We build dispensing, inspection and pick-and-place machines, and want one standard enclosed electric linear axis for them, delivered with its servo motor fitted.
We will order 1,500 a year.

1. Work points lie up to 360 mm apart. An overrun at full speed must be caught without damage.
2. Speed of at least 450 mm/s, continuous thrust of at least 150 N, and return to a taught point within 0.05 mm.
3. Payload of 12 kg level or 4 kg upright, centred over the slider. An upright load must stay put with the power off.
4. Room: 680 mm long and 60 mm high, including the tool face. Seen from the operator's end, 45 mm to the left of the centreline and 105 mm to the right, cables excluded.
5. Mass of no more than 4 kg with the motor.
6. It stands on a flat machined plate that supports its whole length. M5 screws come from behind, in one row on the centreline at 40 mm pitch.
7. Our tool plates take four M4 screws on 42 mm across by 35 mm along, and two 3 mm dowels, 21 mm either side of centre and 10 mm fore and aft on a diagonal, the right one nearer the operator. Tools overhang, so nothing may stand above the tool face.
8. Our drives run a 100 W, 200 V servo motor: 3,000 rpm, 0.32 N m rated, 0.95 N m peak, 40 mm square, 30 mm spigot, 46 mm hole circle, shaft 8 x 25 mm. With encoder and a spring-set brake that holds rated torque it is 143 mm long and weighs 0.8 kg.
9. Dry indoor use. Dust and dropped small parts must not reach guide or drive, and the drive must not open without a tool.
10. Home and both end limits signal to 24 V NPN inputs and can be set from outside.
11. Regreasing leaves the tool in place.
12. Mid-priced: cost matters, but not ahead of service life.

**Design reasoning**

**What the numbers ask for**

I give the axis 400 mm of stroke, so a 360 mm job can be shifted 20 mm either way at set-up. I size it for 15 kg level. The motor's peak torque sets the hardest regular load; the worst accident is a slider that reaches its end stop unbraked.

**Only one place for the motor**

In line with the screw, the motor makes the axis too long. Even with a bare 360 mm stroke the body is 520 mm, and shaft and motor bring it to 520 + 25 + 143 = 688 mm before any coupling. Below is the machine plate, above is the tool, and the left side has only 45 mm. So the motor lies back along the right side and drives the screw by a belt at the far end. Its top stays below the tool face, so overhanging tools pass over it.

**A screw with 10 mm lead**

A toothed-belt axis on a 25-tooth pulley gives only 0.32 / 0.0119 = 27 N. A 6:1 gearbox would cure that, but belt stretch and gear play would go straight into the slider's position. With a ball screw, 0.1 mm of play at the transfer belt becomes 0.1 x 10 / 75 = 0.013 mm at the slider.

At 1:1 and 3,000 rpm, a 10 mm lead gives 500 mm/s and 2π x 0.32 x 0.85 / 0.010 = 170 N. A 5 mm lead reaches only 250 mm/s, and a 20 mm lead only 85 N. Peak thrust is about 510 N.

The screw is 12 mm in diameter with a 10.3 mm root, on a span of about 536 mm. Taken as simply supported, it whips at about 4,300 rpm, so 3,000 rpm is 70% of that.

**One rail as guide and backbone**

The mounting screws come in a single row, so one wide rail, 24 x 8.5 mm, can take them directly in blind M5 threads. Two narrow rails would need a base and would have to be set parallel. A 5 mm base would fit under the height limit, but it adds 50 x 5 x 545 mm, or 0.37 kg of aluminium, and the machine plate already gives the support.

The rail weighs about 0.83 kg and the motor 0.8 kg, so the blocks, slider and side covers are aluminium. Each end block has a groove over the rail and four M4 screws from below, their heads sunk in the rail's foot.

**Holding the screw**

At the drive end, a back-to-back pair of 10 x 22 x 6 mm angular contact bearings takes thrust both ways. The pair stands 0.6 mm proud of its seat, so a steel retainer clamps the outer rings; a spacer and locknut clamp the inner ones. The far bearing slides in its bore as the screw warms.

The nut's flange has flats 24 mm apart, which leaves 1.1 mm above the guide block. Flats 30 mm apart would foul it by 1.9 mm, so the nut is made to order.

**Bringing the load out of a closed body**

Bellows over the opening would collect dropped parts in their folds. Instead, a stationary stainless strip, 30 x 0.1 mm, lies on magnets along the 25.2 mm top opening. Flat on the body's top it could be lifted by its edges, and a hand could reach the turning screw, so it lies in a groove 30.4 mm wide and 0.3 mm deep. The slider's 23 mm neck runs in that opening. Above it a bridge joins two pads that carry the tool.

The strip rises over the bridge on an acetal shoe, under a snap-on cover whose round pressers lay it down again. Snaps alone would let a hand pull this cover off, so an M2 screw through each pad locks it. To tear it free, 2 x 1.55 x 0.9 mm of acetal must shear at each screw, about 98 N at 35 MPa. The screw heads stop the tips 0.6 mm short of the strip. Bent to 52 mm radius, it sees about 190,000 x 0.05 / 52 = 183 MPa.

The bridge is 21 mm long and 4.4 mm thick. With 75 N on each pad, 9.5 mm out from the neck, it bends at about 10 MPa. Peak thrust at the tool face adds a twist of 255 x 8.9 = 2,270 N mm a side, about 20 MPa in shear.

**Belt and take-up**

Two 25-tooth pulleys of 3 mm pitch and a 192 mm belt give (192 - 75) / 2 = 58.5 mm between centres. The motor's cable gland then ends 94.5 mm right of centre. The pulley plate slides 1.5 mm on the retainer's edges to tension the belt. A 9 mm belt carries the 80 N pull at peak torque.

**Running out of stroke**

There are 9 mm of overrun at each end. The limit sensors trip 1.5 mm past the stroke, leaving 7.5 mm to the bumpers. With 15 kg of payload and an estimated 8 kg for the slider and turning parts, the drive stops in ½ x 23 x 0.5² / 510 = 5.6 mm. A 2 ms delay adds 1 mm.

If the drive fails as well, two urethane bumpers take the 2.9 J. I estimate 3.9 mm of squeeze and 1.5 kN. A motor that still pushes at peak thrust adds at least 510 x 0.0039 = 2 J, and the bumpers' size and hardness have yet to be worked out for that.

These lengths fix the side covers' space at 535 mm: 418 mm of travel, a 54 mm slider, the end blocks' inner parts, the bumpers and the nut's flange.

**Sensors and grease from outside**

Three slotted sensors sit in a T-slot on the left, and a bent flag on the slider passes through them. A flush nipple in the right pad's side feeds guide block and nut through drilled ways, so tool and covers stay on.

**Making 1,500 a year**

- Side covers are 6063 extrusions with T-slot, magnet ledge and rail skirt in one section. One piece turned end for end serves both sides.
- The slider starts as a 6061 extrusion and is milled, which suits its constant lower section.
- Blocks and pulley plate are milled from 6061, with corners that a cutter can reach and bearing seats masked from the anodising.
- End cap and pulley cover are moulded in ABS; shoe and slider cover are acetal, for sliding and for the snap arms. The slider cover's two screw holes are drilled after moulding. The cap and covers need draft and near-even walls.
- Retainer, flag and strip clamps are laser-cut sheet, the strip is stamped from coil, and posts and spacer are turned.
- Rail and guide block, screw and nut, bearings, seals, motor, pulleys, belt, sensors and fasteners are bought.

**Order of assembly**

1. Bolt the slider to the guide block and slide in screw and nut.
2. Fit the bearing block, bearings, spacer, retainer and locknut, then the far bearing and front block with its cap. Tighten the nut's flange only once the bearings hold the screw.
3. Fit the side covers with magnets and slot nuts.
4. Lay shoe and strip, snap on the slider cover and lock it with its two screws. Clamp the strip only then, because the cover sets the length it needs.
5. Add flag and sensors.
6. Fit the pulley plate, motor, pulleys and belt. Pull the plate sideways with 70 N, tighten it and close the cover.

**Check against the brief**

The model doesn't yet have two changes that are called for below: the screw's own brake, and larger pulleys or a tighter belt.

1. Travel: met, 400 mm. Overrun: to be tested. The braked stop takes 6.6 of 7.5 mm by calculation, but a drive that reacts later than about 3.7 ms reaches the bumpers.
2. Speed: met, 500 mm/s. Thrust: to be tested; the 170 N is before the drag of belt, seals and guide. Repeatability: to be tested.
3. Payload: to be tested. A low tool stresses the bridge lightly, but a tall one twists it more and loads the guide. The slider's M3 screws have only 3 mm of thread in the guide block. The tallest tool that they and the guide can bear has to be worked out before release. Upright holding: met while the belt is whole, as 4 kg and the slider need about 0.07 N m at the brake; missed once it breaks, as the load would fall, perhaps on someone. Before release the screw needs a spring-set brake of its own, set by a snapped belt as well as by a power cut. Its torque, its seat on the screw and what senses the snapped belt have to be worked out.
4. Room: met without the screw's brake, which may add 72 mm of length at most; 608 mm long, 54.3 mm high, 38.8 mm left and 94.5 mm right.
5. Mass: met, 3.3 kg, which leaves 0.7 kg for that brake.
6. Mounting: met, with twelve M5 threads on the centreline at 40 mm pitch. They are 6 mm deep, so screw length matters.
7. Tool pattern: met; the highest point beside the tool face, the flag's screw, is 1 mm below it.
8. Motor fit: met in size; the shaft's load is to be checked against the motor's rating. The belt puts 70 N on its shaft at rest and about 80 N at peak, near what such a shaft usually allows. At peak the slack strand runs loose, as 35 - 80 / 2 = -5 N. Larger pulleys, which lower the pull, or a tighter belt, if the motor's shaft can bear it, must cure that; then tooth skip is to be tested.
9. Dust: to be tested; the skirts leave 0.3 mm beside the rail. Opening by hand: met at the belt, whose cover needs a key; to be tested at the screw. There the slider cover needs a key too, and the strip lies 0.3 - 0.1 = 0.2 mm below the body's top. The gap beside it is 30.4 - 30 = 0.4 mm at most, too narrow for a fingernail of about 0.5 mm. But only magnets hold the strip, and a finger that presses its middle down may tip an edge up. Whether fingers can still lift it, and whether it drops back into its groove on every pass, is to be tested.
10. Sensors: met; home and both limits each have an NPN sensor for 5-24 V, which shifts along the T-slot once its two outside screws are loosened.
11. Greasing: met once the slider is run clear of the motor. How evenly nut and guide share a shot is to be tested.
12. Cost: not costed. The special nut, machined screw ends and second brake are the likely burden. Service life: not shown. It needs a sum for screw, guide, bearings and belt, from their makers' ratings and your duty cycle, which I still have to ask for.

design.py (build123d, millimetres) builds the pieces and their assembly, and ends with product, the parts list, where each made piece names the folder of its shop programs. Its other words: bodies: what moves as one, the first standing still; joins: how the copies of a body hold; joints: a tree, each at 0 in the pose drawn; holds_by: the pair that keeps a setting, or hand, or load; flexible: thin and springy; stops: copies that meet at the end of a range; couples: gears, screws, belts and cables; order: each copy with the way it comes from, and how far; show: about six seconds of the product at work; stands: false if it is held, hung or bolted down; mounted: what a wall, door or bench holds; bends: pressed aside as the other moves; in_place: wound, tied or threaded where it sits; carries: the load of its use; yearly: how many are made in a year; spec: the ratings, loads, sizes and flows of such a product; harnesses: wires and cables with their ends, holds and runs, cut to length. Part 1 of 2:

FILE: design.py
"""Enclosed ball screw slide, 50 wide, with its servo motor folded to the right.

x runs across, y along the stroke toward the drive end, z up from the rail's foot; y = 0 is the pulley plate's front face.
"""
from math import cos, pi, radians, sin, sqrt, tan

from build123d import *


# Threads and their holes
PITCH, CORE, CLEAR = {3: 0.5, 4: 0.7, 5: 0.8}, {3: 2.5, 4: 3.3, 5: 4.2}, {3: 3.4, 4: 4.5}
TAP_SHORT, TAP_LONG, TAP_DEEP, LEAD_IN = 5.8, 7.5, 9.5, 0.4

# Body
STROKE = 400
WIDTH, BOTTOM, TOP, BOTTOM_R, TOP_R = 50, 1.6, 42.2, 3.3, 1.6
BRIM_Z = TOP + 0.3  # the dust strip lies at TOP, sunk between two brims so that no edge can be gripped
AXIS = 27.1
BLOCK_L, SIDE_L = 18, STROKE + 135
END_Y = -BLOCK_L - SIDE_L
SLIDER_Y = -93

# Wide miniature profile rail, size 12, and its long block
RAIL_W, RAIL_H, RAIL_L, RAIL_Y = 24, 8.5, SIDE_L + 10, -5
MOUNT_PITCH, MOUNT_HOLES, MOUNT_DEPTH = 40, 12, 6  # M5, blind, so that no screw can reach the block
GUIDE_W, GUIDE_L, GUIDE_LOW, GUIDE_TOP, GUIDE_HOLES, GUIDE_THREAD = 40, 60.4, 3.4, 14, 28, 3.6
RAIL_SEAT, RAIL_BORE, RAIL_SCREW_X = 4.5, 7.4, 6  # the rail comes with its holes to order
REAR_SCREWS_Y, FRONT_SCREWS_Y = (-20, -34), (8, 16.5)
MOUNTS_Y = [RAIL_Y - RAIL_L / 2 + MOUNT_PITCH * (k - (MOUNT_HOLES - 1) / 2) for k in range(MOUNT_HOLES)]
RAIL_SCREWS = [(x, y) for y in (*REAR_SCREWS_Y, *(END_Y + y for y in FRONT_SCREWS_Y)) for x in (RAIL_SCREW_X, -RAIL_SCREW_X)]

# Side covers: recessed band, T-slot for M3 nuts, ledge for the magnet
SIDE_IN, BAND_X, SIDE_SCREW_Y, SIDE_SCREW_Z = 23, 24.5, 7, 19.5
SLOT_Z, SLOT_MOUTH = 32.6, 4
SLOT_W, SLOT_LIP, SLOT_FLOOR, SLOT_BACK = 5.9, 23.9, 21.5, 20.2
OPENING, MAGNET_W, MAGNET_T, SKIRT_Z, LIP_Z = 12.6, 2.5, 1, 2.7, 40
COVER_L, SIDE_HOLE = SIDE_L - 0.6, 4  # play for the saw cut; the lip rests on the spigots, which set its height
SIDE_SECTION = [
    (RAIL_W / 2 + 0.3, BOTTOM), (WIDTH / 2, BOTTOM, BOTTOM_R), (WIDTH / 2, 12.2), (BAND_X, 14.2), (BAND_X, 24.2), (WIDTH / 2, 26.2),
    (WIDTH / 2, SLOT_Z - SLOT_MOUTH / 2), (SLOT_LIP, SLOT_Z - SLOT_MOUTH / 2), (SLOT_LIP, SLOT_Z - SLOT_W / 2), (SLOT_FLOOR, SLOT_Z - SLOT_W / 2),
    (SLOT_FLOOR, SLOT_Z + SLOT_W / 2), (SLOT_LIP, SLOT_Z + SLOT_W / 2), (SLOT_LIP, SLOT_Z + SLOT_MOUTH / 2), (WIDTH / 2, SLOT_Z + SLOT_MOUTH / 2),
    (WIDTH / 2, BRIM_Z, TOP_R), (OPENING + MAGNET_W + 0.1, BRIM_Z), (OPENING + MAGNET_W + 0.1, TOP - MAGNET_T), (OPENING, TOP - MAGNET_T),
    (OPENING, LIP_Z, 0.4), (SIDE_IN, LIP_Z, 1), (SIDE_IN, 36.8, 0.5), (SLOT_BACK, 36.8, 0.5), (SLOT_BACK, 28.4, 0.5), (SIDE_IN, 28.4, 0.5),
    (SIDE_IN, SKIRT_Z, 1.5), (RAIL_W / 2 + 0.3, SKIRT_Z, 0.4)]

# End blocks; sections are right halves
BODY_SECTION = [(WIDTH / 2, BOTTOM, BOTTOM_R), (WIDTH / 2, BRIM_Z, TOP_R), (OPENING + MAGNET_W + 0.1, BRIM_Z), (OPENING + MAGNET_W + 0.1, TOP)]
SPIGOT_SECTION = [(SIDE_IN, 4.6), (SIDE_IN, 23.5), (19.6, 27, 7), (19.6, LIP_Z)]
SPIGOT_L, FRONT_L, GROOVE_W, TONGUE_W = 21, 20, RAIL_W + 0.05, 2 * OPENING - 0.6
BUMPER_D, BUMPER_HOLE, BUMPER_IN, BUMPER_OUT, BUMPER_X = 8, 7.5, 5, 8, 14.5  # 90 Shore A
CAP_L, CAP_R, CAP_HOLE, CAP_HOLE_X, CAP_HOLE_Z = 7, 4, 2.5, 16, 13.1
CAP_BOSS, CAP_SCREW_SEAT, CAP_SCREW_BORE = 7, 13.8, 6.5
WALL, DRAFT = 2, 1

# Ball screw 12 x 10 with a compact flanged nut, and its bearings (bore, outside, width)
SCREW_D, LEAD, BALL_D, BALL_CIRCLE = 12, 10, 2, 12.3
NUT_D, NUT_L, FLANGE_D, FLANGE_FLATS, FLANGE_T, NUT_CIRCLE = 22, 26, 36, 24, 6, 29  # to order: a stock flange won't pass between guide block and covers
NUT_SEAT = NUT_D + 0.4  # the nut finds the screw's axis before its flange is tightened
NUT_HOLES = [(NUT_CIRCLE / 2 * cos(radians(a)), NUT_CIRCLE / 2 * sin(radians(a))) for a in (30, 150, 210, 330)]
FIXED, FLOATING = (10, 22, 6), (8, 19, 6)  # 7900 pair, back to back, and 698
NIP, PASSAGE_D = 0.6, 18  # the pair stands proud of its seat, so that the retainer clamps it
SEAT_L, FLOATING_Y = 2 * FIXED[2] - NIP, END_Y + 15
RETAINER_W, RETAINER_R, RETAINER_T, RETAINER_HOLES, RETAINER_HOLE_D = 28, 3.5, 4.76, 20.5, 3.2
SEAL, SEAL_DEPTH = (13, 19, 3), SEAT_L + 4  # one on each side of the pair; they run on collar and spacer
COLLAR_D, COLLAR_L, SPACER_BORE, SPACER_L, LIP_CHAMFER = SEAL[0], 6, 10.03, 6, 0.25
LOCKNUT = (10, 16, 6)

# Slider
PAD_TOP, PAD_LOW, PAD_IN, PAD_L = 54.3, 43.2, 17, 45
PAD_OUT = WIDTH / 2 - 0.2  # it has to clear the sensors
PAD_X, LOAD_Y, DOWEL_D, DOWEL_Y, DOWEL_DEPTH = 21, 17.5, 3, 10, 6
NOTCH_W, NOTCH_Z, CATCH_Z, CATCH_H, CATCH_DEPTH = 12, 51.6, 47.7, 2.4, 1.5
SLIDER_L, SLIDER_HALF, SHOULDER_Z, SLIDER_HOLE = 54, 18, 39, 13.5
FOOT_HALF, FOOT_LOW, FOOT_TOP, FOOT_PLAY = 22, 12, 17, 0.3  # the left lip bears on the guide block's reference edge
NECK, NECK_Z, BRIDGE_Z, BRIDGE_L, BRIDGE_R = 11.5, 41, 47.6, 21, 3.5
SLIDER_SEAT, SLIDER_BORE, PEG_D, PEG_L, PEG_X = 36, 5.8, 3, 3, 6
SLIDER_SECTION = [(FOOT_HALF, FOOT_LOW), (FOOT_HALF, FOOT_TOP), (SLIDER_HALF, FOOT_TOP, 1), (SLIDER_HALF, SHOULDER_Z, 1), (NECK, SHOULDER_Z, 0.5),
                  (NECK, PAD_LOW, 0.5), (PAD_OUT, PAD_LOW), (PAD_OUT, PAD_TOP), (PAD_IN, PAD_TOP), (PAD_IN, BRIDGE_Z)]
DOWELS = [(-PAD_X, DOWEL_Y), (PAD_X, -DOWEL_Y)]
REAR_STOP = -(BLOCK_L + SPIGOT_L + BUMPER_OUT + FLANGE_T + SLIDER_L / 2)
FRONT_STOP = END_Y + FRONT_L + BUMPER_OUT + SLIDER_L / 2

# Greasing: a flush nipple in the right pad's side feeds guide block and nut, whose equal oil holes share the shot
NIPPLE_D, NIPPLE_L, NIPPLE_Z = 4, 4, 46.1
GREASE_X, GREASE_Y, GREASE_Z, POCKET_Z, BRANCH_Z, OIL_HOLE = 9.4, -4.5, 45.5, 21, 17.4, 1.2
GREASE_WAYS = [  # mouth, way, diameter, depth: across the bridge, a pocket over the guide block, the riser between them, the branch to the nut
    ((PAD_OUT, GREASE_Y, GREASE_Z), (-1, 0, 0), 2.5, PAD_OUT - GREASE_X + 1.5),
    ((GREASE_X, GREASE_Y, GUIDE_TOP), (0, 0, 1), 5, POCKET_Z - GUIDE_TOP),
    ((GREASE_X, GREASE_Y, POCKET_Z), (0, 0, 1), 2.5, GREASE_Z - POCKET_Z - 0.2),
    ((GREASE_X, SLIDER_L / 2, BRANCH_Z), (0, -1, 0), 3, SLIDER_L / 2 - GREASE_Y - 1.8)]

# Slider cover
HOOD_L, HOOD_CORNER, HOOD_R, CROWN, RIB_IN, RIB_TOP, RIB_L, TAB_W, TAB_X = 74, 10, 90, 52.6, 10.8, 52.7, 46.4, 3.6, 20.5
HOOD_WALL, HOOD_PLAY, OVERTRAVEL, PRESSER_GAP, PRESSER_R, PRESSER_Y = 1.5, 0.2, 0.15, 0.2, 2, 35.4
BARB, ARM_T, ARM_FOOT, ARM_ROOM = 0.5, 0.8, 1, 1  # each tab stands on a springy arm, in a window of its own
RETURN_ANGLE = 50  # once the screws are out, the tabs let go when the cover is pulled up by hand
LOCK_Z, LOCK_HOLE, LOCK_BORE, LOCK_SINK = 50.5, 2.4, 4.2, 3.2  # an M2 screw through each pad locks the cover; its head keeps the tip off the strip
ARM_Y = PAD_L / 2 + HOOD_PLAY
WINDOW_Y = ARM_Y + ARM_T + ARM_ROOM
BARB_Z, BARB_LAND = CATCH_Z + CATCH_H - BARB / tan(radians(RETURN_ANGLE)), 0.3

# Dust strip and clamps
CLAMP_W, CLAMP_L, CLAMP_R, CLAMP_T, CLAMP_SCREW_X = 30, 12, 3, 0.91, 9.5
STRIP_W, STRIP_T, STRIP_HOLE = 30, 0.1, 4.4  # wide holes, to centre it and set its slack
WAVE_R, WAVE_ANGLE = 52, 22
WAVE_H = (2 * WAVE_R + STRIP_T) * (1 - cos(radians(WAVE_ANGLE)))
WAVE_HALF = (2 * WAVE_R + STRIP_T) * sin(radians(WAVE_ANGLE))
REAR_CLAMP_Y, FRONT_CLAMP_Y = -12, 5
CLAMPS_Y = (REAR_CLAMP_Y, END_Y + FRONT_CLAMP_Y)

# Belt drive: 3 mm pitch, 25 teeth each, belt 192 long, set to 35 N a strand
PLATE_W, PLATE_H, PLATE_T, PLATE_X, CASE_L = 112, 46, 10, 23.8, 36
MOTOR_X, POSTS_X, POST_BORE, POST_SINK = 58.5, (34.5, -23.5), 6.5, 3.2
MOTOR_W, MOTOR_FLANGE, MOTOR_L, ENCODER_L = 40, 5, 103, 40
GLAND_X, GLAND_Y, OUTLET_X, CABLE_Y, CABLE_END = 36, -91, 28.8, -136.5, 49
MOTOR_HOLES, MOTOR_HOLE_D, PILOT_D, PILOT_L, SHAFT_D, SHAFT_L = 46 / sqrt(2), 4.3, 30, 2.5, 8, 25  # servo 40 face
MOTOR_FIXINGS = [(-MOTOR_HOLES / 2, MOTOR_HOLES / 2), (MOTOR_HOLES / 2, -MOTOR_HOLES / 2)]
MOTOR_SECTION = [(-20, -20, 3), (9.9, -20, 1.5), (14.3, -12.9, 5), (20, -12.9, 1), (20, 20, 3), (-9.9, 20, 1.5), (-14.3, 12.9, 5), (-20, 12.9, 1)]
TAKE_UP, WINDOW_H = 1.5, RETAINER_W + 0.3  # the plate slides on the retainer to tension the belt
PLATE_BOLTS, BOLT_BORE, BOLT_SINK, WASHER, POST_FLATS = (42, 18), 8.5, 4.7, (4.3, 8, 0.5), 8
TEETH, BELT_PITCH, BELT_W, BELT_T = 25, 3, 9, 1.2
PULLEY_D, TOOTH_R, TOOTH_DEPTH, TEETH_L = TEETH * BELT_PITCH / pi - 0.76, 0.9, 1.14, 12  # 3GT profile
RIM_D, RIM_L, HUB_D, PULLEY_L = 28, 1, 20, 20
SLIT, HUB_SCREW_X, HUB_SCREW_Z, HUB_SCREW_SEAT = 0.8, 6.5, 16.4, 3.5
PULLEY_Y = SHAFT_L - TEETH_L  # the motor pulley is flush with its shaft's end, the other butts on the screw's shoulder

# Sensors and flag
SENSOR_HOLES, SENSOR_EAR, SENSOR_T, SENSOR_LOW = 20, 3.1, 6.4, 23.1
SENSOR_STEP = 0.4  # its inner limb stands back from the mounting face
FLAG_T, FLAG_R, FLAG_W, FLAG_IN, FLAG_OUT, FLAG_LOW, FLAG_CORNER = 0.46, 0.5, 11.8, PAD_IN + 0.2, 32.1, 41.2, 1
REAR_LIMIT_Y, HOME_Y, LIMIT_PLAY = -81.6, -108.1, 1.5  # each limit is set to trip 1.5 past the stroke and 7.5 before its bumpers
SENSORS_Y = (REAR_LIMIT_Y, HOME_Y, REAR_LIMIT_Y - FLAG_W - STROKE - 2 * LIMIT_PLAY)

UP = (Align.CENTER, Align.CENTER, Align.MIN)
DOWN = (Align.CENTER, Align.CENTER, Align.MAX)


def rearward(x, y, z):
    return Location((x, y, z), (-90, 0, 0))


def forward(x, y, z):
    return Location((x, y, z), (90, 0, 0))


def outward(x, y, z):
    return Location((x, y, z), (0, 90 if x > 0 else -90, 0))


def downward(x, y, z):
    return Location((x, y, z), (180, 0, 0))


def grid(a, b):
    return [(i * a / 2, j * b / 2) for i, j in ((1, 1), (-1, 1), (-1, -1), (1, -1))]


def both_sides(half):
    return half + [(-x, *rest) for x, *rest in reversed(half)]


def outline(corners):
    """A polygon through (x, y) or (x, y, radius)."""
    with BuildSketch() as sketch:
        Polygon(*[c[:2] for c in corners], align=None)
        for x, y, r in [c for c in corners if len(c) == 3]:
            fillet(sketch.vertices().sort_by_distance((x, y, 0))[0], r)
    return sketch.sketch


def tapped(size, depth):
    """A blind thread; its core hole goes two pitches deeper."""
    Cylinder(size / 2, depth, align=DOWN, mode=Mode.SUBTRACT)
    Cylinder(CORE[size] / 2, depth + 2 * PITCH[size], align=DOWN, mode=Mode.SUBTRACT)


def drilled(d, depth):
    """A blind hole with the drill's point."""
    Cylinder(d / 2, depth, align=DOWN, mode=Mode.SUBTRACT)
    add(Solid.make_cone(d / 2, 0, 0.3 * d, -Plane.XY.offset(-depth)), mode=Mode.SUBTRACT)


def seat(d, depth):
    """A bore with a lead-in."""
    Cylinder(d / 2, depth, align=DOWN, mode=Mode.SUBTRACT)
    Cone(d / 2, d / 2 + LEAD_IN, LEAD_IN, align=DOWN, mode=Mode.SUBTRACT)


def block_features(rail_screws_y, side_y, clamp_y, bumper_place):
    """What both end blocks have: the rail's groove, and holes for rail, side covers, strip and bumpers."""
    with Locations((0, 0, RAIL_H)):
        Box(GROOVE_W, 100, RAIL_H, align=DOWN, mode=Mode.SUBTRACT)
    for side in (1, -1):
        with Locations(*[downward(side * RAIL_SCREW_X, y, RAIL_H) for y in rail_screws_y]):
            tapped(4, TAP_LONG)
        with Locations(outward(side * SIDE_IN, side_y, SIDE_SCREW_Z), Pos(side * CLAMP_SCREW_X, clamp_y, TOP)):
            tapped(3, TAP_SHORT)
        with Locations(Pos(side * BUMPER_X, 0, 0) * bumper_place):
            seat(BUMPER_HOLE, BUMPER_IN)


def make_bearing_block():
    with BuildPart() as part:
        with BuildSketch(Plane.XZ):
            add(outline(both_sides(BODY_SECTION)))
        extrude(amount=BLOCK_L)
        with BuildSketch(Plane.XZ.offset(BLOCK_L)):
            add(outline(both_sides(SPIGOT_SECTION)))
        extrude(amount=SPIGOT_L)
        with Locations(rearward(0, 0, AXIS)):
            CounterBoreHole(PASSAGE_D / 2, SEAL[1] / 2, SEAL_DEPTH)
            seat(FIXED[1], SEAT_L)
            with Locations(*grid(RETAINER_HOLES, RETAINER_HOLES)):
                tapped(3, TAP_LONG)
            with Locations(*grid(*PLATE_BOLTS)):
                tapped(4, TAP_DEEP)
        block_features(REAR_SCREWS_Y, -BLOCK_L - SIDE_SCREW_Y, REAR_CLAMP_Y, forward(0, -BLOCK_L - SPIGOT_L, AXIS))
    return part.part


def make_front_block():
    with BuildPart() as part:
        with BuildSketch(Plane.XZ):
            add(outline(both_sides(SPIGOT_SECTION)))
        extrude(amount=-FRONT_L)
        with Locations((0, FRONT_L / 2, LIP_Z)):  # tongue for the strip clamp
            Box(TONGUE_W, FRONT_L, TOP - LIP_Z, align=UP)
        with Locations(rearward(0, FRONT_L, AXIS)):
            seat(FLOATING[1], FRONT_L)
        with Locations(*[rearward(x, FRONT_L, CAP_HOLE_Z) for x in (CAP_HOLE_X, -CAP_HOLE_X)]):
            CounterBoreHole(CLEAR[3] / 2, CAP_SCREW_BORE / 2, FRONT_L - CAP_SCREW_SEAT)
        block_features(FRONT_SCREWS_Y, SIDE_SCREW_Y, FRONT_CLAMP_Y, rearward(0, FRONT_L, AXIS))
    return part.part


def make_side_cover():
    with BuildPart() as part:
        with BuildSketch(Plane.XZ):
            add(outline(SIDE_SECTION))
        extrude(amount=COVER_L / 2, both=True)
        with Locations(*[outward(BAND_X, end * (SIDE_L / 2 - SIDE_SCREW_Y), SIDE_SCREW_Z) for end in (1, -1)]):
            Hole(SIDE_HOLE / 2, 3)
    return part.part


def cap_body(inset):
    """The front cap as a solid, rounded at top and sides, or with an inset the room in it."""
    low, high, half, front = BOTTOM + inset, TOP - inset, WIDTH / 2 - inset, CAP_L - inset
    with BuildPart() as part:
        with Locations((0, (low + high) / 2)):
            Box(2 * half, high - low, front, align=UP)
        fillet(part.edges().group_by(Axis.Z)[-1].sort_by(Axis.Y)[1:], CAP_R - inset)
        with Locations(Location((0, low, front), (45, 0, 0))):  # the lower edge is only broken
            Box(2 * WIDTH, 0.8, 0.8, mode=Mode.SUBTRACT)
        with BuildSketch():
            add(outline(both_sides([(half, low, BOTTOM_R - inset), (half, high, max(TOP_R - inset, 0.6))])))
        extrude(amount=CAP_L + 1, taper=DRAFT, mode=Mode.INTERSECT)
    return part.part


def make_front_cap():
    with BuildPart() as part:
        add(cap_body(0))
        add(cap_body(WALL), mode=Mode.SUBTRACT)
        with Locations((CAP_HOLE_X, CAP_HOLE_Z), (-CAP_HOLE_X, CAP_HOLE_Z)):
            Cone(CAP_BOSS / 2, CAP_BOSS / 2 + 0.05, CAP_L - WALL, align=UP)
            Hole(CAP_HOLE / 2)
    return part.part


def make_bumper():
    with BuildPart() as part:
        Cylinder(BUMPER_D / 2, BUMPER_IN + BUMPER_OUT, align=UP)
    return part.part


def make_slider():
    with BuildPart() as part:
        with BuildSketch(Plane.XZ):
            add(outline(both_sides(SLIDER_SECTION)))
        extrude(amount=SLIDER_L / 2, both=True)
        with Locations((FOOT_PLAY / 2, 0, GUIDE_TOP)):
            Box(GUIDE_W + FOOT_PLAY, SLIDER_L, GUIDE_TOP, align=DOWN, mode=Mode.SUBTRACT)
        with BuildSketch(Plane.XY.offset(NECK_Z)):  # the strip climbs through these openings
            with Locations((0, (BRIDGE_L + SLIDER_L) / 2), (0, -(BRIDGE_L + SLIDER_L) / 2)):
                RectangleRounded(2 * PAD_IN, SLIDER_L, BRIDGE_R)
            with Locations((0, (PAD_L + SLIDER_L) / 2), (0, -(PAD_L + SLIDER_L) / 2)):
                Rectangle(SLIDER_L, SLIDER_L)
        extrude(amount=PAD_TOP - NECK_Z, mode=Mode.SUBTRACT)
        with Locations((0, 0, NOTCH_Z)):
            Box(WIDTH, NOTCH_W, PAD_TOP, align=UP, mode=Mode.SUBTRACT)
        with Locations((0, PAD_L / 2, CATCH_Z), (0, -PAD_L / 2, CATCH_Z)):
            Box(WIDTH, 2 * CATCH_DEPTH, CATCH_H, align=UP, mode=Mode.SUBTRACT)
        with Locations(*[(x, y, PAD_TOP) for x, y in grid(2 * PAD_X, 2 * LOAD_Y)]):
            tapped(4, TAP_LONG)
        with Locations(*[(x, y, PAD_TOP) for x, y in DOWELS]):
            Hole(DOWEL_D / 2, DOWEL_DEPTH)
        with Locations((PAD_X, 0, NOTCH_Z), (-PAD_X, 0, NOTCH_Z)):
            Hole(3 / 2, NOTCH_Z - PAD_LOW)
        with Locations((PEG_X, 0, BRIDGE_Z), (-PEG_X, 0, BRIDGE_Z)):
            Hole(PEG_D / 2, PEG_L + 1)
        with Locations(*[(x, y, SHOULDER_Z) for x, y in grid(GUIDE_HOLES, GUIDE_HOLES)]):
            CounterBoreHole(CLEAR[3] / 2, SLIDER_BORE / 2, SHOULDER_Z - SLIDER_SEAT)
        with Locations(rearward(0, SLIDER_L / 2, AXIS)):
            CounterBoreHole(SLIDER_HOLE / 2, NUT_SEAT / 2, NUT_L + 1)
            with Locations(*NUT_HOLES):
                tapped(3, TAP_LONG)
        with Locations(*[outward(s * PAD_OUT, s * DOWEL_Y, LOCK_Z) for s in (1, -1)]):  # on the diagonal that the dowels leave free
            Hole(2 / 2, PAD_OUT - PAD_IN + 1)
            Hole(LOCK_BORE / 2, LOCK_SINK)
        with Locations(outward(PAD_OUT, GREASE_Y, NIPPLE_Z)):
            drilled(NIPPLE_D, NIPPLE_L + 1)
        for mouth, way, d, depth in GREASE_WAYS:
            with Locations(Plane(mouth, z_dir=-Vector(way))):
                drilled(d, depth)
    return part.part


def make_strip_shoe():  # two pegs locate it, and the strip presses it down
    with BuildPart() as part:
        with BuildSketch(Plane.YZ):
            with Locations((0, TOP + WAVE_H - BRIDGE_Z - WAVE_R)):
                Circle(WAVE_R)
            Rectangle(BRIDGE_L, 10, align=(Align.CENTER, Align.MIN), mode=Mode.INTERSECT)
        extrude(amount=STRIP_W / 2 - 0.5, both=True)
        with Locations((PEG_X, 0), (-PEG_X, 0)):
            Cylinder(PEG_D / 2 - 0.1, PEG_L, align=DOWN)
        chamfer(part.edges().group_by(Axis.Z)[0], 0.3)
    return part.part


def hood(inset):
    """The slider cover as a solid arch, or with an inset the room under it."""
    with BuildPart() as part:
        with BuildSketch(Plane.XY.offset(PAD_LOW)):
            RectangleRounded(2 * (PAD_OUT - inset), HOOD_L - 2 * inset, HOOD_CORNER - inset)
        extrude(amount=PAD_TOP - PAD_LOW, taper=DRAFT)
        with Locations((0, 0, CROWN - HOOD_R)):
            Cylinder(HOOD_R - inset, 2 * WIDTH, rotation=(0, 90, 0), mode=Mode.INTERSECT)
        if not inset:
            fillet(part.faces().sort_by(Axis.Z)[-1].edges(), 1)
    return part.part


def catch_arm():
    """A foot, an upright arm, and a tab with a lead-in that snaps into the groove in a pad's end."""
    tip, back, foot = PAD_L / 2 - BARB, ARM_Y + ARM_T, PAD_LOW + ARM_FOOT
    top = BARB_Z + (BARB + HOOD_PLAY) / tan(radians(RETURN_ANGLE))
    with BuildPart() as part:
        with BuildSketch(Plane.YZ):
            add(outline([(ARM_Y, top), (tip, BARB_Z), (tip, BARB_Z - BARB_LAND), (ARM_Y, BARB_Z - 1.7), (ARM_Y + 0.05, PAD_LOW),
                         (WINDOW_Y + 0.5, PAD_LOW), (WINDOW_Y + 0.5, foot), (back + 0.05, foot, 0.4), (back - 0.05, top)]))
        extrude(amount=TAB_W, both=True)
        with BuildSketch(Plane.XY.offset(PAD_LOW)):
            Rectangle(TAB_W + 0.1, HOOD_L)
        extrude(amount=PAD_TOP - PAD_LOW, taper=DRAFT / 2, mode=Mode.INTERSECT)
    return part.part


def make_slider_cover():
    rib_w, rib_x = PAD_IN - HOOD_PLAY - RIB_IN, (PAD_IN - HOOD_PLAY + RIB_IN) / 2
    with BuildPart() as part:
        add(hood(0))
        with BuildSketch(Plane.XY.offset(RIB_TOP)), Locations((rib_x, 0), (-rib_x, 0)):
            Rectangle(rib_w - 0.2, RIB_L - 0.2)
        extrude(amount=-4, taper=-DRAFT)
        add(hood(HOOD_WALL), mode=Mode.SUBTRACT)
        with BuildSketch(Plane.XY.offset(RIB_TOP - HOOD_WALL)), Locations((rib_x, 0), (-rib_x, 0)):  # ribs cored out
            Rectangle(rib_w - 2 * HOOD_WALL, RIB_L - 2 * HOOD_WALL)
        extrude(amount=-4, taper=-DRAFT, mode=Mode.SUBTRACT)
        with BuildSketch(Plane.XY.offset(PAD_LOW)), Locations(*grid(2 * PAD_IN + 6, 2 * WINDOW_Y + 1.2)):  # walls that carry the arms
            Rectangle(7, 1.6)
        extrude(amount=5, taper=-DRAFT)
        with BuildSketch(Plane.XY.offset(PAD_LOW)):  # openings for the pads and arms
            with Locations((PAD_IN + 5, 0), (-PAD_IN - 5, 0)):
                Rectangle(10, 2 * ARM_Y)
            with Locations((PAD_IN + 3.2, 0), (-PAD_IN - 3.2, 0)):
                Rectangle(6.4, 2 * WINDOW_Y)
        extrude(amount=PAD_TOP - PAD_LOW, taper=-DRAFT, mode=Mode.SUBTRACT)
        with Locations(*[Location((x, 0, 0), (0, 0, a)) for x in (TAB_X, -TAB_X) for a in (0, 180)]):
            add(catch_arm())
        with BuildSketch(Plane.XY.offset(BRIDGE_Z + OVERTRAVEL)), Locations((PAD_IN - 0.8, 0), (0.8 - PAD_IN, 0)):  # legs stop on the bridge
            Rectangle(0.9, 26)
        extrude(amount=3.5, taper=-DRAFT)
        with Locations(*[outward(s * PAD_IN, s * DOWEL_Y, LOCK_Z) for s in (1, -1)]):  # the locking screws' tips enter the legs
            Hole(LOCK_HOLE / 2, 2)
        with BuildSketch(Plane.YZ):  # round pressers lay the strip back on the magnets
            with Locations(*[(y, TOP + STRIP_T + PRESSER_GAP + PRESSER_R) for y in (PRESSER_Y, -PRESSER_Y)]):
                Circle(PRESSER_R)
            with Locations((0, PAD_LOW)):
                Rectangle(HOOD_L - 0.2, 2 * HOOD_WALL - 0.2, mode=Mode.INTERSECT)
        extrude(amount=STRIP_W / 2 - 1.5, both=True)
    return part.part


def make_dust_strip():
    rear, front = (y - SLIDER_Y for y in CLAMPS_Y)
    with BuildPart() as part:
        with BuildSketch(Plane.YZ):
            with BuildLine():
                for lift in (0, STRIP_T):
                    flat = Line((front - CLAMP_L / 2, lift), (-WAVE_HALF, lift))
                    rise = JernArc(flat @ 1, flat % 1, WAVE_R + STRIP_T - lift, WAVE_ANGLE)
                    crest = JernArc(rise @ 1, rise % 1, WAVE_R + lift, -2 * WAVE_ANGLE)
                    fall = JernArc(crest @ 1, crest % 1, WAVE_R + STRIP_T - lift, WAVE_ANGLE)
                    Line(fall @ 1, (rear + CLAMP_L / 2, lift))
                for end in (front - CLAMP_L / 2, rear + CLAMP_L / 2):
                    Line((end, 0), (end, STRIP_T))
            make_face()
        extrude(amount=STRIP_W / 2, both=True)
        fillet(part.edges().filter_by(Axis.Z), CLAMP_R)
        with Locations(*[(x, y) for x in (CLAMP_SCREW_X, -CLAMP_SCREW_X) for y in (rear, front)]):
            Hole(STRIP_HOLE / 2)
    return part.part


def make_strip_clamp():
    with BuildPart() as part:
        with BuildSketch():
            RectangleRounded(CLAMP_W, CLAMP_L, CLAMP_R)
            with GridLocations(2 * CLAMP_SCREW_X, 0, 2, 1):
                Circle(CLEAR[3] / 2, mode=Mode.SUBTRACT)
        extrude(amount=CLAMP_T)
    return part.part


def make_flag():
    reach, root, low = PAD_X - FLAG_OUT, PAD_X - FLAG_IN, FLAG_LOW - NOTCH_Z
    with BuildPart() as part:
        with BuildSketch(Plane.XZ):
            add(outline([(root, 0), (root, FLAG_T), (reach, FLAG_T, FLAG_R + FLAG_T), (reach, low), (reach + FLAG_T, low), (reach + FLAG_T, 0, FLAG_R)]))
        extrude(amount=FLAG_W / 2, both=True)
        fillet(part.edges().filter_by(Axis.X).group_by(Axis.Z)[0], FLAG_CORNER)
        Hole(CLEAR[3] / 2)
    return part.part


def make_retainer():
    with BuildPart() as part:
        with BuildSketch():
            RectangleRounded(RETAINER_W, RETAINER_W, RETAINER_R)
            Circle(SEAL[1] / 2, mode=Mode.SUBTRACT)
            with Locations(*grid(RETAINER_HOLES, RETAINER_HOLES)):
                Circle(RETAINER_HOLE_D / 2, mode=Mode.SUBTRACT)
        extrude(amount=RETAINER_T)
    return part.part


def make_spacer():
    with BuildPart() as part:
        Cylinder(COLLAR_D / 2, SPACER_L, align=UP)
        chamfer(part.edges().group_by(Axis.Z)[-1], LIP_CHAMFER)
        Hole(SPACER_BORE / 2)
    return part.part


def make_pulley_plate():
    with BuildPart() as part:
        with BuildSketch():
            with Locations((PLATE_X, 0)):
                Rectangle(PLATE_W, PLATE_H)
            RectangleRounded(WINDOW_H + TAKE_UP, WINDOW_H, RETAINER_R, mode=Mode.SUBTRACT)
            with Locations(*grid(*PLATE_BOLTS)):
                SlotCenterToCenter(TAKE_UP, CLEAR[4], mode=Mode.SUBTRACT)
        extrude(amount=PLATE_T)
        with BuildSketch(Plane.XY.offset(PLATE_T)), Locations(*grid(*PLATE_BOLTS)):
            SlotCenterToCenter(TAKE_UP, BOLT_BORE)
        extrude(amount=-BOLT_SINK, mode=Mode.SUBTRACT)
        with Locations((MOTOR_X, 0, PLATE_T)):  # servo 40 input
            Hole(PILOT_D / 2)
            with Locations(*grid(MOTOR_HOLES, MOTOR_HOLES)):
                Hole(4 / 2)
        with Locations(*[downward(x, 0, 0) for x in POSTS_X]):
            CounterBoreHole(CLEAR[3] / 2, POST_BORE / 2, POST_SINK)
    return part.part


def make_post():
    with BuildPart() as part:
        with BuildSketch():
            RegularPolygon(POST_FLATS / 2, 6, major_radius=False)
        extrude(amount=CASE_L - WALL)
        with Locations(downward(0, 0, 0)):
            tapped(3, TAP_LONG)
        with Locations((0, 0, CASE_L - WALL)):
            tapped(4, TAP_LONG)
    return part.part


def make_pulley_cover():
    with BuildPart() as part:
        with BuildSketch():
            Rectangle(PLATE_W, PLATE_H)
        extrude(amount=CASE_L, taper=DRAFT / 2)  # draft
        fillet(part.edges().group_by(Axis.Z)[-1], WALL)
        with BuildPart(mode=Mode.SUBTRACT) as room:
            with BuildSketch():
                RectangleRounded(PLATE_W - 2 * WALL, PLATE_H - 2 * WALL, 0.7)
            extrude(amount=CASE_L - WALL, taper=DRAFT / 2)
            fillet(room.edges().group_by(Axis.Z)[-1], 0.5)
        with Locations(*[(x - PLATE_X, 0, CASE_L) for x in POSTS_X]):
            Hole(CLEAR[4] / 2)
    return part.part


# Bought parts, by their outsides

def rail_section(play):
    with BuildSketch() as sketch:
        Rectangle(RAIL_W + 2 * play, RAIL_H + play, align=(Align.CENTER, Align.MIN))
        chamfer(sketch.vertices(), 0.5)
        with Locations((RAIL_W / 2, 6.2), (-RAIL_W / 2, 6.2)):  # ball tracks
            Circle(1.1 - play, mode=Mode.SUBTRACT)
    return sketch.sketch


def make_rail():
    with BuildPart() as part:
        with BuildSketch(Plane.XZ.offset(-RAIL_Y)):
            add(rail_section(0))
        extrude(amount=RAIL_L)
        with Locations(*[downward(0, y, 0) for y in MOUNTS_Y]):
            tapped(5, MOUNT_DEPTH)
        with Locations(*[downward(x, y, 0) for x, y in RAIL_SCREWS]):
            CounterBoreHole(CLEAR[4] / 2, RAIL_BORE / 2, RAIL_SEAT)
    return part.part


def make_guide_block():
    with BuildPart() as part:
        with BuildSketch(Plane.XZ):
            with Locations((0, GUIDE_LOW)):
                Rectangle(GUIDE_W, GUIDE_TOP - GUIDE_LOW, align=(Align.CENTER, Align.MIN))
            add(rail_section(0.03), mode=Mode.SUBTRACT)
        extrude(amount=GUIDE_L / 2, both=True)
        with Locations(*[(x, y, GUIDE_TOP) for x, y in grid(GUIDE_HOLES, GUIDE_HOLES)]):
            Hole(3 / 2, GUIDE_THREAD)
        with Locations((GREASE_X, GREASE_Y, GUIDE_TOP)):  # top oil hole
            Hole(OIL_HOLE / 2, GUIDE_TOP - RAIL_H)
    return part.part


def make_ball_screw():  # ends machined to order
    with BuildPart() as track:  # one turn of the ball track
        with BuildSketch(Plane.XZ), Locations((BALL_CIRCLE / 2, 0)):
            Circle(BALL_D / 2)
        sweep(path=Helix(LEAD, LEAD, BALL_CIRCLE / 2, mode=Mode.PRIVATE), is_frenet=True)
    with BuildPart() as part:
        with Locations((0, 0, -SEAT_L)):
            Cylinder(SCREW_D / 2, -FLOATING_Y - SEAT_L, rotation=(0, 0, 90), align=DOWN)
        with Locations(*[(0, 0, z) for z in range(FLOATING_Y - 15, 0, LEAD)]):
            add(track.part, mode=Mode.SUBTRACT)
        with Locations((0, 0, -SEAT_L)):
            Cylinder(COLLAR_D / 2, COLLAR_L, align=DOWN)  # collar, shrunk on and ground with the journal
            chamfer(part.edges().group_by(Axis.Z)[-1], LIP_CHAMFER)
            Cylinder(FIXED[0] / 2, SEAT_L + PULLEY_Y, align=UP)
            Cylinder(SHAFT_D / 2 - 0.01, SEAT_L + PULLEY_Y + PULLEY_L, align=UP)
        with Locations((0, 0, FLOATING_Y)):
            Cylinder(FLOATING[0] / 2, FLOATING[2], align=DOWN)
            Cylinder(7 / 2, FLOATING[2] + 2, align=DOWN)  # groove for a DIN 6799 clip
        with Locations((0, 0, FLOATING_Y - FLOATING[2] - 0.95)):
            Cylinder(FLOATING[0] / 2, 2, align=DOWN)
    return part.part


def make_ball_nut():
    with BuildPart() as part:
        with BuildSketch():
            Circle(FLANGE_D / 2)
            Rectangle(FLANGE_D + 1, FLANGE_FLATS, mode=Mode.INTERSECT)
            with Locations(*NUT_HOLES):
                Circle(CLEAR[3] / 2, mode=Mode.SUBTRACT)
        extrude(amount=FLANGE_T)
        Cylinder(NUT_D / 2 - 0.01, NUT_L, align=DOWN)
        Hole(SCREW_D / 2)
        inlet = Vector(GREASE_X, AXIS - BRANCH_Z)  # oil hole, from the flange's seat to the ball track
        with Locations(inlet):
            Hole(OIL_HOLE / 2, FLANGE_T / 2 + 1)
        with Locations(Plane((0, 0, FLANGE_T / 2), z_dir=inlet)):
            Cylinder(OIL_HOLE / 2, inlet.length - 0.1, align=UP, mode=Mode.SUBTRACT)
    return part.part


def make_ring(bore, outside, width):
    with BuildPart() as part:
        Cylinder(outside / 2, width, align=UP)
        Hole(bore / 2)
    return part.part


def make_seal():
    lip, rim, width = SEAL[0] / 2 - 0.1, SEAL[1] / 2 + 0.05, SEAL[2]
    with BuildPart() as part:
        with BuildSketch(Plane.XZ):
            Polygon((rim - 0.3, 0), (rim, 0.6), (rim, width - 0.6), (rim - 0.3, width), (lip + 0.8, width), (lip, 0.9), (lip + 0.6, 0.5),
                    (lip + 1.4, width - 1), (rim - 1, width - 1), (rim - 1, 0), align=None)
        revolve(axis=Axis.Z)
    return part.part


def make_nipple():
    with BuildPart() as part:
        Cylinder(NIPPLE_D / 2 + 0.01, NIPPLE_L, align=DOWN)
        chamfer(part.edges().group_by(Axis.Z)[0], 0.3)
        CounterSinkHole(0.8, 1.3)
    return part.part


def make_pulley(flanged):
    with BuildPart() as part:
        with BuildSketch():
            Circle(PULLEY_D / 2)
            with PolarLocations(PULLEY_D / 2 - TOOTH_DEPTH + TOOTH_R, TEETH):
                Circle(TOOTH_R, mode=Mode.SUBTRACT)
        extrude(amount=TEETH_L)
        if flanged:
            with Locations((0, 0, 0), (0, 0, TEETH_L - RIM_L)):
                Cylinder(RIM_D / 2, RIM_L, align=UP)
            chamfer(part.edges().filter_by(GeomType.CIRCLE).group_by(SortBy.RADIUS)[-1].sort_by(Axis.Z)[1:3], RIM_L / 2)
        Cylinder(HUB_D / 2, PULLEY_L, align=UP)
        Hole(SHAFT_D / 2)
        with Locations((HUB_D / 2, 0, TEETH_L)):  # two slits free the hub's jaws
            Box(HUB_D, SLIT, PULLEY_L, align=UP, mode=Mode.SUBTRACT)
            Box(HUB_D, RIM_D, SLIT, align=UP, mode=Mode.SUBTRACT)
        with Locations(rearward(HUB_SCREW_X, HUB_SCREW_SEAT, HUB_SCREW_Z)):
            Hole(1.4, HUB_SCREW_SEAT)
            Cylinder(2.4, HUB_D, align=UP, mode=Mode.SUBTRACT)
            Hole(2.5 / 2)
    return part.part


def make_motor():
    with BuildPart() as part:
        with BuildSketch():
            RectangleRounded(MOTOR_W, MOTOR_W, 3)
            with Locations(*MOTOR_FIXINGS):
                Circle(MOTOR_HOLE_D / 2, mode=Mode.SUBTRACT)
        extrude(amount=MOTOR_FLANGE)
        with BuildSketch(Plane.XY.offset(MOTOR_FLANGE)):
            add(outline(MOTOR_SECTION))
        extrude(amount=MOTOR_L - MOTOR_FLANGE)
        with BuildSketch(Plane.XY.offset(MOTOR_L + ENCODER_L)):  # encoder cap
            add(outline(MOTOR_SECTION))
        extrude(amount=-ENCODER_L, taper=-1.4)
        with BuildSketch(Plane.XZ):  # outlet of the encoder cable
            add(outline([(19, MOTOR_L + ENCODER_L), (19, 123), (22, 125.5, 3), (OUTLET_X, 128, 2), (OUTLET_X, MOTOR_L + ENCODER_L, 0.7)]))
        extrude(amount=12.75, both=True)
        with Locations(outward(MOTOR_W / 2, 0, -GLAND_Y)):  # gland of the power cable
            Cylinder(5.5, 3, align=UP)
            Cylinder(3.9, 6, align=UP)
            with Locations((0, 0, 6)):
                Cylinder(4.9, GLAND_X - MOTOR_W / 2 - 6, align=UP)
        fillet(part.edges().group_by(Axis.X)[-1], 1)
        Cylinder(PILOT_D / 2 - 0.01, PILOT_L, align=DOWN)
        Hole(SHAFT_D / 2 + 0.02, 20)
    return part.part


def make_motor_shaft():
    with BuildPart() as part:
        with Locations((0, 0, SHAFT_L)):
            Cylinder(SHAFT_D / 2 - 0.01, 20 + SHAFT_L, align=DOWN)
    return part.part


def make_belt():  # its back only, the teeth lie in the grooves
    with BuildPart() as part:
        with BuildSketch():
            SlotCenterToCenter(MOTOR_X, PULLEY_D + 2 * BELT_T)
            SlotCenterToCenter(MOTOR_X, PULLEY_D, mode=Mode.SUBTRACT)
        extrude(amount=BELT_W)
    return part.part


def make_sensor():
    with BuildPart() as part:
        with BuildSketch(Plane.XZ):
            Polygon((0, -SENSOR_LOW), (0, 9), (-SENSOR_STEP, 9), (-SENSOR_STEP, 16), (-4.6, 16), (-4.6, 7), (-9.5, 7), (-9.5, 16), (-13.8, 16),
                    (-13.8, -SENSOR_LOW), align=None)
        extrude(amount=SENSOR_T / 2, both=True)
        with BuildSketch(Plane.YZ):
            Rectangle(26.1, 6.3)
            with GridLocations(SENSOR_HOLES, 0, 2, 1):
                Circle(1.6, mode=Mode.SUBTRACT)
        extrude(amount=-SENSOR_EAR)
    return part.part


def make_magnet_strip():
    with BuildPart() as part:
        Box(MAGNET_W, COVER_L, MAGNET_T, align=DOWN)
    return part.part


def make_screw(d, length, head, key):
    """head: its outline (radius, height) from the rim inward; key: the hexagon socket, 0 for a cross recess."""
    top = head[-1][1]
    with BuildPart() as part:
        with BuildSketch(Plane.XZ):
            Polygon((0, -length), (0.39 * d, -length), (d / 2, 0.12 * d - length), (d / 2, 0), *head, (0, top), align=None)
        revolve(axis=Axis.Z)
        with BuildSketch(Plane.XY.offset(top)):
            if key:
                RegularPolygon(key / 2, 6, major_radius=False)
            else:
                Rectangle(d, 0.8)
                Rectangle(0.8, d)
        extrude(amount=-0.45 * d, mode=Mode.SUBTRACT)
    return part.part


def make_cap_screw(d, length):  # ISO 4762
    r, key = {2: (1.9, 1.5), 2.5: (2.25, 2), 3: (2.75, 2.5), 4: (3.5, 3)}[d]
    return make_screw(d, length, [(r, 0), (r, 0.9 * d), (r - 0.08 * d, d)], key)


def make_button_screw(d, length):  # ISO 7380
    head = [(0.95, 0), (0.95, 0.08), (0.86, 0.22), (0.66, 0.42), (0.39, 0.55)]
    return make_screw(d, length, [(r * d, z * d) for r, z in head], {3: 2, 4: 2.5}[d])


def make_square_nut(d, flats, height):
    with BuildPart() as part:
        with BuildSketch():
            RectangleRounded(flats, flats, flats / 8)
            Circle(d / 2, mode=Mode.SUBTRACT)
        extrude(amount=height)
    return part.part


def make_clip():  # DIN 6799, size 7
    with BuildPart() as part:
        with BuildSketch():
            Circle(7)
            Circle(3.5, mode=Mode.SUBTRACT)
            Polygon((0, 2.9), (0, -2.9), (3, -2.9), (8, -3.4), (8, 3.4), (3, 2.9), align=None, mode=Mode.SUBTRACT)
        extrude(amount=0.9)
    return part.part

if __name__ == "__main__":
    side_cover, magnet, clamp, bumper = make_side_cover(), make_magnet_strip(), make_strip_clamp(), make_bumper()
    seal, washer, post, sensor, slot_nut = make_seal(), make_ring(*WASHER), make_post(), make_sensor(), make_square_nut(3, 5.5, 1.8)
    fixed_inner, fixed_outer = make_ring(FIXED[0], 13.8, FIXED[2]), make_ring(13.9, FIXED[1], FIXED[2])
    m2x6, m3x12, m3x25, m4x10, m4x14 = make_cap_screw(2, 6), make_cap_screw(3, 12), make_cap_screw(3, 25), make_cap_screw(4, 10), make_cap_screw(4, 14)
    button_m3x6, button_m3x12, button_m4x8 = make_button_screw(3, 6), make_button_screw(3, 12), make_button_screw(4, 8)
    wafer = make_screw(3, 6, [(4, 0), (4, 0.8), (1.7, 1.2)], 2)
    tapping = make_screw(3, 20, [(2.8, 0), (2.8, 1.1), (1.6, 2.4)], 0)
    small_head = make_screw(4, 12, [(2.75, 0), (2.75, 3.7), (2.5, 4)], 2.5)
    hub_screw = rearward(HUB_SCREW_X, HUB_SCREW_SEAT, HUB_SCREW_Z) * make_cap_screw(2.5, 10)

    middle_y, flange_y, sides = END_Y + SIDE_L / 2, SLIDER_Y + SLIDER_L / 2, (1, -1)
    pulleys = [rearward(0, PULLEY_Y, AXIS) * Rot(0, 0, 180), forward(MOTOR_X, SHAFT_L, AXIS)]
    sensor_screws_y = [y + end * SENSOR_HOLES / 2 for y in SENSORS_Y for end in sides]
    assembly = Compound(children=[
        Pos(0, 0, 0) * make_rail(),  # Rail-1
        Pos(0, SLIDER_Y, 0) * make_guide_block(),  # Guide block-1
        *[downward(x, y, RAIL_SEAT) * m4x10 for x, y in RAIL_SCREWS],  # Rail screw
        Pos(0, 0, 0) * make_bearing_block(),  # Bearing block-1
        Pos(0, END_Y, 0) * make_front_block(),  # Front block-1
        *[forward(s * BUMPER_X, BUMPER_IN - BLOCK_L - SPIGOT_L, AXIS) * bumper for s in sides],  # Bumper
        *[rearward(s * BUMPER_X, END_Y + FRONT_L - BUMPER_IN, AXIS) * bumper for s in sides],  # Bumper
        forward(0, END_Y, 0) * make_front_cap(),  # Front cap-1
        *[rearward(s * CAP_HOLE_X, END_Y + CAP_SCREW_SEAT, CAP_HOLE_Z) * tapping for s in sides],  # Cap screw
        *[Location((0, middle_y, 0), (0, 0, a)) * side_cover for a in (0, 180)],  # Side cover
        *[Pos(s * (OPENING + MAGNET_W / 2), middle_y, TOP) * magnet for s in sides],  # Magnet strip
        *[outward(s * BAND_X, y, SIDE_SCREW_Z) * wafer for s in sides for y in (-BLOCK_L - SIDE_SCREW_Y, END_Y + SIDE_SCREW_Y)],  # Side screw
        Pos(0, SLIDER_Y, TOP) * make_dust_strip(),  # Dust strip-1
        *[Pos(0, y, TOP + STRIP_T) * clamp for y in CLAMPS_Y],  # Strip clamp
        *[Pos(s * CLAMP_SCREW_X, y, TOP + STRIP_T + CLAMP_T) * wafer for y in CLAMPS_Y for s in sides],  # Clamp screw
        Pos(0, SLIDER_Y, 0) * make_slider(),  # Slider-1
        *[Pos(x, SLIDER_Y + y, SLIDER_SEAT) * m3x25 for x, y in grid(GUIDE_HOLES, GUIDE_HOLES)],  # Slider screw
        outward(PAD_OUT, SLIDER_Y + GREASE_Y, NIPPLE_Z) * make_nipple(),  # Grease nipple-1
        Pos(0, SLIDER_Y, BRIDGE_Z) * make_strip_shoe(),  # Strip shoe-1
        Pos(0, SLIDER_Y, 0) * make_slider_cover(),  # Slider cover-1
        *[outward(s * (PAD_OUT - LOCK_SINK), SLIDER_Y + s * DOWEL_Y, LOCK_Z) * m2x6 for s in sides],  # Slider cover screw
        Pos(-PAD_X, SLIDER_Y, NOTCH_Z) * make_flag(),  # Flag-1
        Pos(-PAD_X, SLIDER_Y, NOTCH_Z + FLAG_T) * wafer,  # Flag screw-1
        rearward(0, 0, AXIS) * make_ball_screw(),  # Ball screw-1
        rearward(0, flange_y, AXIS) * make_ball_nut(),  # Ball nut-1
        *[rearward(x, flange_y + FLANGE_T, AXIS + z) * m3x12 for x, z in NUT_HOLES],  # Nut screw
        *[rearward(0, k * FIXED[2] - SEAT_L, AXIS) * fixed_inner for k in (0, 1)],  # Fixed bearing inner ring
        *[rearward(0, k * FIXED[2] - SEAT_L, AXIS) * fixed_outer for k in (0, 1)],  # Fixed bearing outer ring
        rearward(0, NIP, AXIS) * make_retainer(),  # Retainer-1
        *[rearward(x, NIP + RETAINER_T, AXIS + z) * button_m3x12 for x, z in grid(RETAINER_HOLES, RETAINER_HOLES)],  # Retainer screw
        forward(0, SEAL[2] - SEAL_DEPTH, AXIS) * seal,  # Shaft seal-1
        rearward(0, NIP + RETAINER_T - SEAL[2], AXIS) * seal,  # Shaft seal-2
        rearward(0, NIP, AXIS) * make_spacer(),  # Spacer-1
        rearward(0, NIP + SPACER_L, AXIS) * make_square_nut(*LOCKNUT),  # Locknut-1
        forward(0, FLOATING_Y, AXIS) * make_ring(FLOATING[0], 11.5, FLOATING[2]),  # Floating bearing inner ring-1
        forward(0, FLOATING_Y, AXIS) * make_ring(11.6, FLOATING[1], FLOATING[2]),  # Floating bearing outer ring-1
        forward(0, FLOATING_Y - FLOATING[2], AXIS) * Rot(0, 0, -90) * make_clip(),  # Clip-1
        rearward(0, 0, AXIS) * make_pulley_plate(),  # Pulley plate-1
        *[rearward(x, PLATE_T - BOLT_SINK, AXIS + z) * washer for x, z in grid(*PLATE_BOLTS)],  # Plate washer
        *[rearward(x, PLATE_T - BOLT_SINK + WASHER[2], AXIS + z) * m4x14 for x, z in grid(*PLATE_BOLTS)],  # Plate screw
        forward(MOTOR_X, 0, AXIS) * make_motor(),  # Motor-1
        rearward(MOTOR_X, 0, AXIS) * make_motor_shaft(),  # Motor shaft-1
        *[forward(MOTOR_X + x, -MOTOR_FLANGE, AXIS + z) * small_head for x, z in MOTOR_FIXINGS],  # Motor screw
        pulleys[0] * make_pulley(flanged=True),  # Screw pulley-1
        pulleys[1] * make_pulley(flanged=False),  # Motor pulley-1
        *[place * hub_screw for place in pulleys],  # Hub screw
        rearward(MOTOR_X / 2, PULLEY_Y + (TEETH_L - BELT_W) / 2, AXIS) * make_belt(),  # Belt-1
        *[rearward(x, PLATE_T, AXIS) * post for x in POSTS_X],  # Post
        *[forward(x, POST_SINK, AXIS) * m3x12 for x in POSTS_X],  # Post screw
        rearward(PLATE_X, PLATE_T, AXIS) * make_pulley_cover(),  # Pulley cover-1
        *[rearward(x, PLATE_T + CASE_L, AXIS) * button_m4x8 for x in POSTS_X],  # Cover screw
        *[Pos(-WIDTH / 2, y, SLOT_Z) * sensor for y in SENSORS_Y],  # Sensor
        *[outward(-WIDTH / 2 - SENSOR_EAR, y, SLOT_Z) * button_m3x6 for y in sensor_screws_y],  # Sensor screw
        *[Location((-SLOT_LIP, y, SLOT_Z), (0, 90, 90)) * slot_nut for y in sensor_screws_y],  # Slot nut
    ])


def copies(name, *numbers):
    return [f"{name}-{n}" for n in numbers]


def thread(male, d, pitch, start, end):
    return {"male": male, "d": d, "pitch": pitch, "from": start, "to": end}


def put(names, way, travel):
    return {"put": names, "from": way, "travel": travel}


def pigtail(name, unit, start, end, length, kind, d, cores, **flat):
    """A unit's own cable; start and end: (place, way out); a flat one has its row."""
    # Only a stub is laid: the cable goes on to the host's drive or controller, which fuses and earths it
    return {"name": name, "runs": [["unit", length, "host"]],
            "ends": {"unit": {"on": unit, "by": "lead", "at": start[0], "out": start[1], **flat},
                     "host": {"by": "open", "at": end[0], "out": end[1], **flat}},
            "cables": [{"kind": kind, "d": d, "from": "unit", "to": "host",
                        "cores": [[net, str(k), str(k), colour, amps] for k, (net, colour, amps) in enumerate(cores, 1)]}]}


ABOVE, BELOW, REAR, FRONT, RIGHT, LEFT = [0, 0, 1], [0, 0, -1], [0, 1, 0], [0, -1, 0], [1, 0, 0], [-1, 0, 0]
ALUMINIUM = {"material": "aluminium 6061-T6", "finish": "aluminium"}
STAINLESS = {"material": "stainless steel 304", "finish": "stainless steel"}
WHITE_ABS = {"material": "ABS", "finish": "#e6e7e8 plastic"}
GUIDE = {"bought": "wide miniature linear guide size 12, tapped rail 545, long block with top oil hole", "material": "steel", "finish": "steel"}
BALL_SCREW = {"bought": "rolled ball screw 12 x 10 C7 with compact flanged nut, ends machined, with collar", "material": "steel", "finish": "steel"}
MOTOR = {"bought": "AC servo motor 40 frame 100 W 200 V 3000 rpm with brake and encoder"}
PAIR = {"bought": "angular contact ball bearing 7900, 10 x 22 x 6, matched pair", "material": "steel", "finish": "steel"}
WAFER = {"bought": "wafer head socket screw M3x6", "material": "stainless steel", "finish": "stainless steel", "threads": [thread(True, 3, 0.5, [0, 0, 0], [0, 0, -6])]}
PULLEY = {"material": "aluminium", "finish": "aluminium",
          "threads": [thread(False, 2.5, 0.45, [HUB_SCREW_X, -SLIT / 2, HUB_SCREW_Z], [HUB_SCREW_X, -7.5, HUB_SCREW_Z])]}
TRAVEL = [SLIDER_Y - REAR_STOP, SLIDER_Y - FRONT_STOP]  # bumper to bumper: the stroke, and 9 of overrun at each end
TURNS = [t * 360 / LEAD for t in TRAVEL]

product = {
    "name": "Enclosed ball screw slide, 400 stroke, folded servo motor",
    "yearly": 1500,
    "pieces": {
        "Bearing block": {"folder": "bearing_block", **ALUMINIUM},
        "Front block": {"folder": "front_block", **ALUMINIUM},
        "Side cover": {"folder": "side_cover", "material": "aluminium 6063-T6", "finish": "aluminium"},
        "Slider": {"folder": "slider", **ALUMINIUM},
        "Pulley plate": {"folder": "pulley_plate", **ALUMINIUM},
        "Post": {"folder": "post", **ALUMINIUM},
        "Spacer": {"folder": "spacer", "material": "free-cutting steel 11SMnPb30", "finish": "blackened steel"},
        "Retainer": {"folder": "retainer", "material": "mild steel S235", "finish": "zinc steel"},
        "Dust strip": {"folder": "dust_strip", "material": "stainless spring steel 301", "finish": "stainless steel", "flexible": True},
        "Strip clamp": {"folder": "strip_clamp", **STAINLESS},
        "Flag": {"folder": "flag", **STAINLESS},
        "Front cap": {"folder": "front_cap", **WHITE_ABS},
        "Pulley cover": {"folder": "pulley_cover", **WHITE_ABS},
        "Slider cover": {"folder": "slider_cover", "material": "acetal (POM)", "finish": "#74746f plastic"},
        "Strip shoe": {"folder": "strip_shoe", "material": "acetal (POM)", "finish": "white plastic"},
        "Bumper": {"folder": "bumper", "material": "rubber PU", "finish": "black rubber"},
        "Rail": {**GUIDE, "threads": [thread(False, 5, 0.8, [0, y, 0], [0, y, MOUNT_DEPTH]) for y in MOUNTS_Y]},
        "Guide block": {**GUIDE, "grams": 100,
                        "threads": [thread(False, 3, 0.5, [x, y, GUIDE_TOP], [x, y, GUIDE_TOP - GUIDE_THREAD]) for x, y in grid(GUIDE_HOLES, GUIDE_HOLES)]},
        "Ball screw": {**BALL_SCREW, "threads": [thread(True, SCREW_D, LEAD, [0, 0, -SEAT_L - COLLAR_L], [0, 0, FLOATING_Y]),
                                                 thread(True, 10, 1, [0, 0, PULLEY_Y], [0, 0, 4.5])]},
        "Ball nut": {**BALL_SCREW, "threads": [thread(False, SCREW_D, LEAD, [0, 0, FLANGE_T], [0, 0, -NUT_L])]},
        "Motor": {**MOTOR, "finish": "black paint", "material": "aluminium", "grams": 780},
        "Motor shaft": {**MOTOR, "finish": "steel", "material": "steel"},
        "Screw pulley": {"bought": "timing pulley 3GT, 25 teeth, for a 9 belt, two flanges, clamp hub, bore 8", **PULLEY},
        "Motor pulley": {"bought": "timing pulley 3GT, 25 teeth, for a 9 belt, no flanges, clamp hub, bore 8", **PULLEY},
        "Belt": {"bought": "timing belt 192-3GT-9", "material": "rubber", "finish": "black rubber"},
        "Fixed bearing inner ring": PAIR,
        "Fixed bearing outer ring": PAIR,
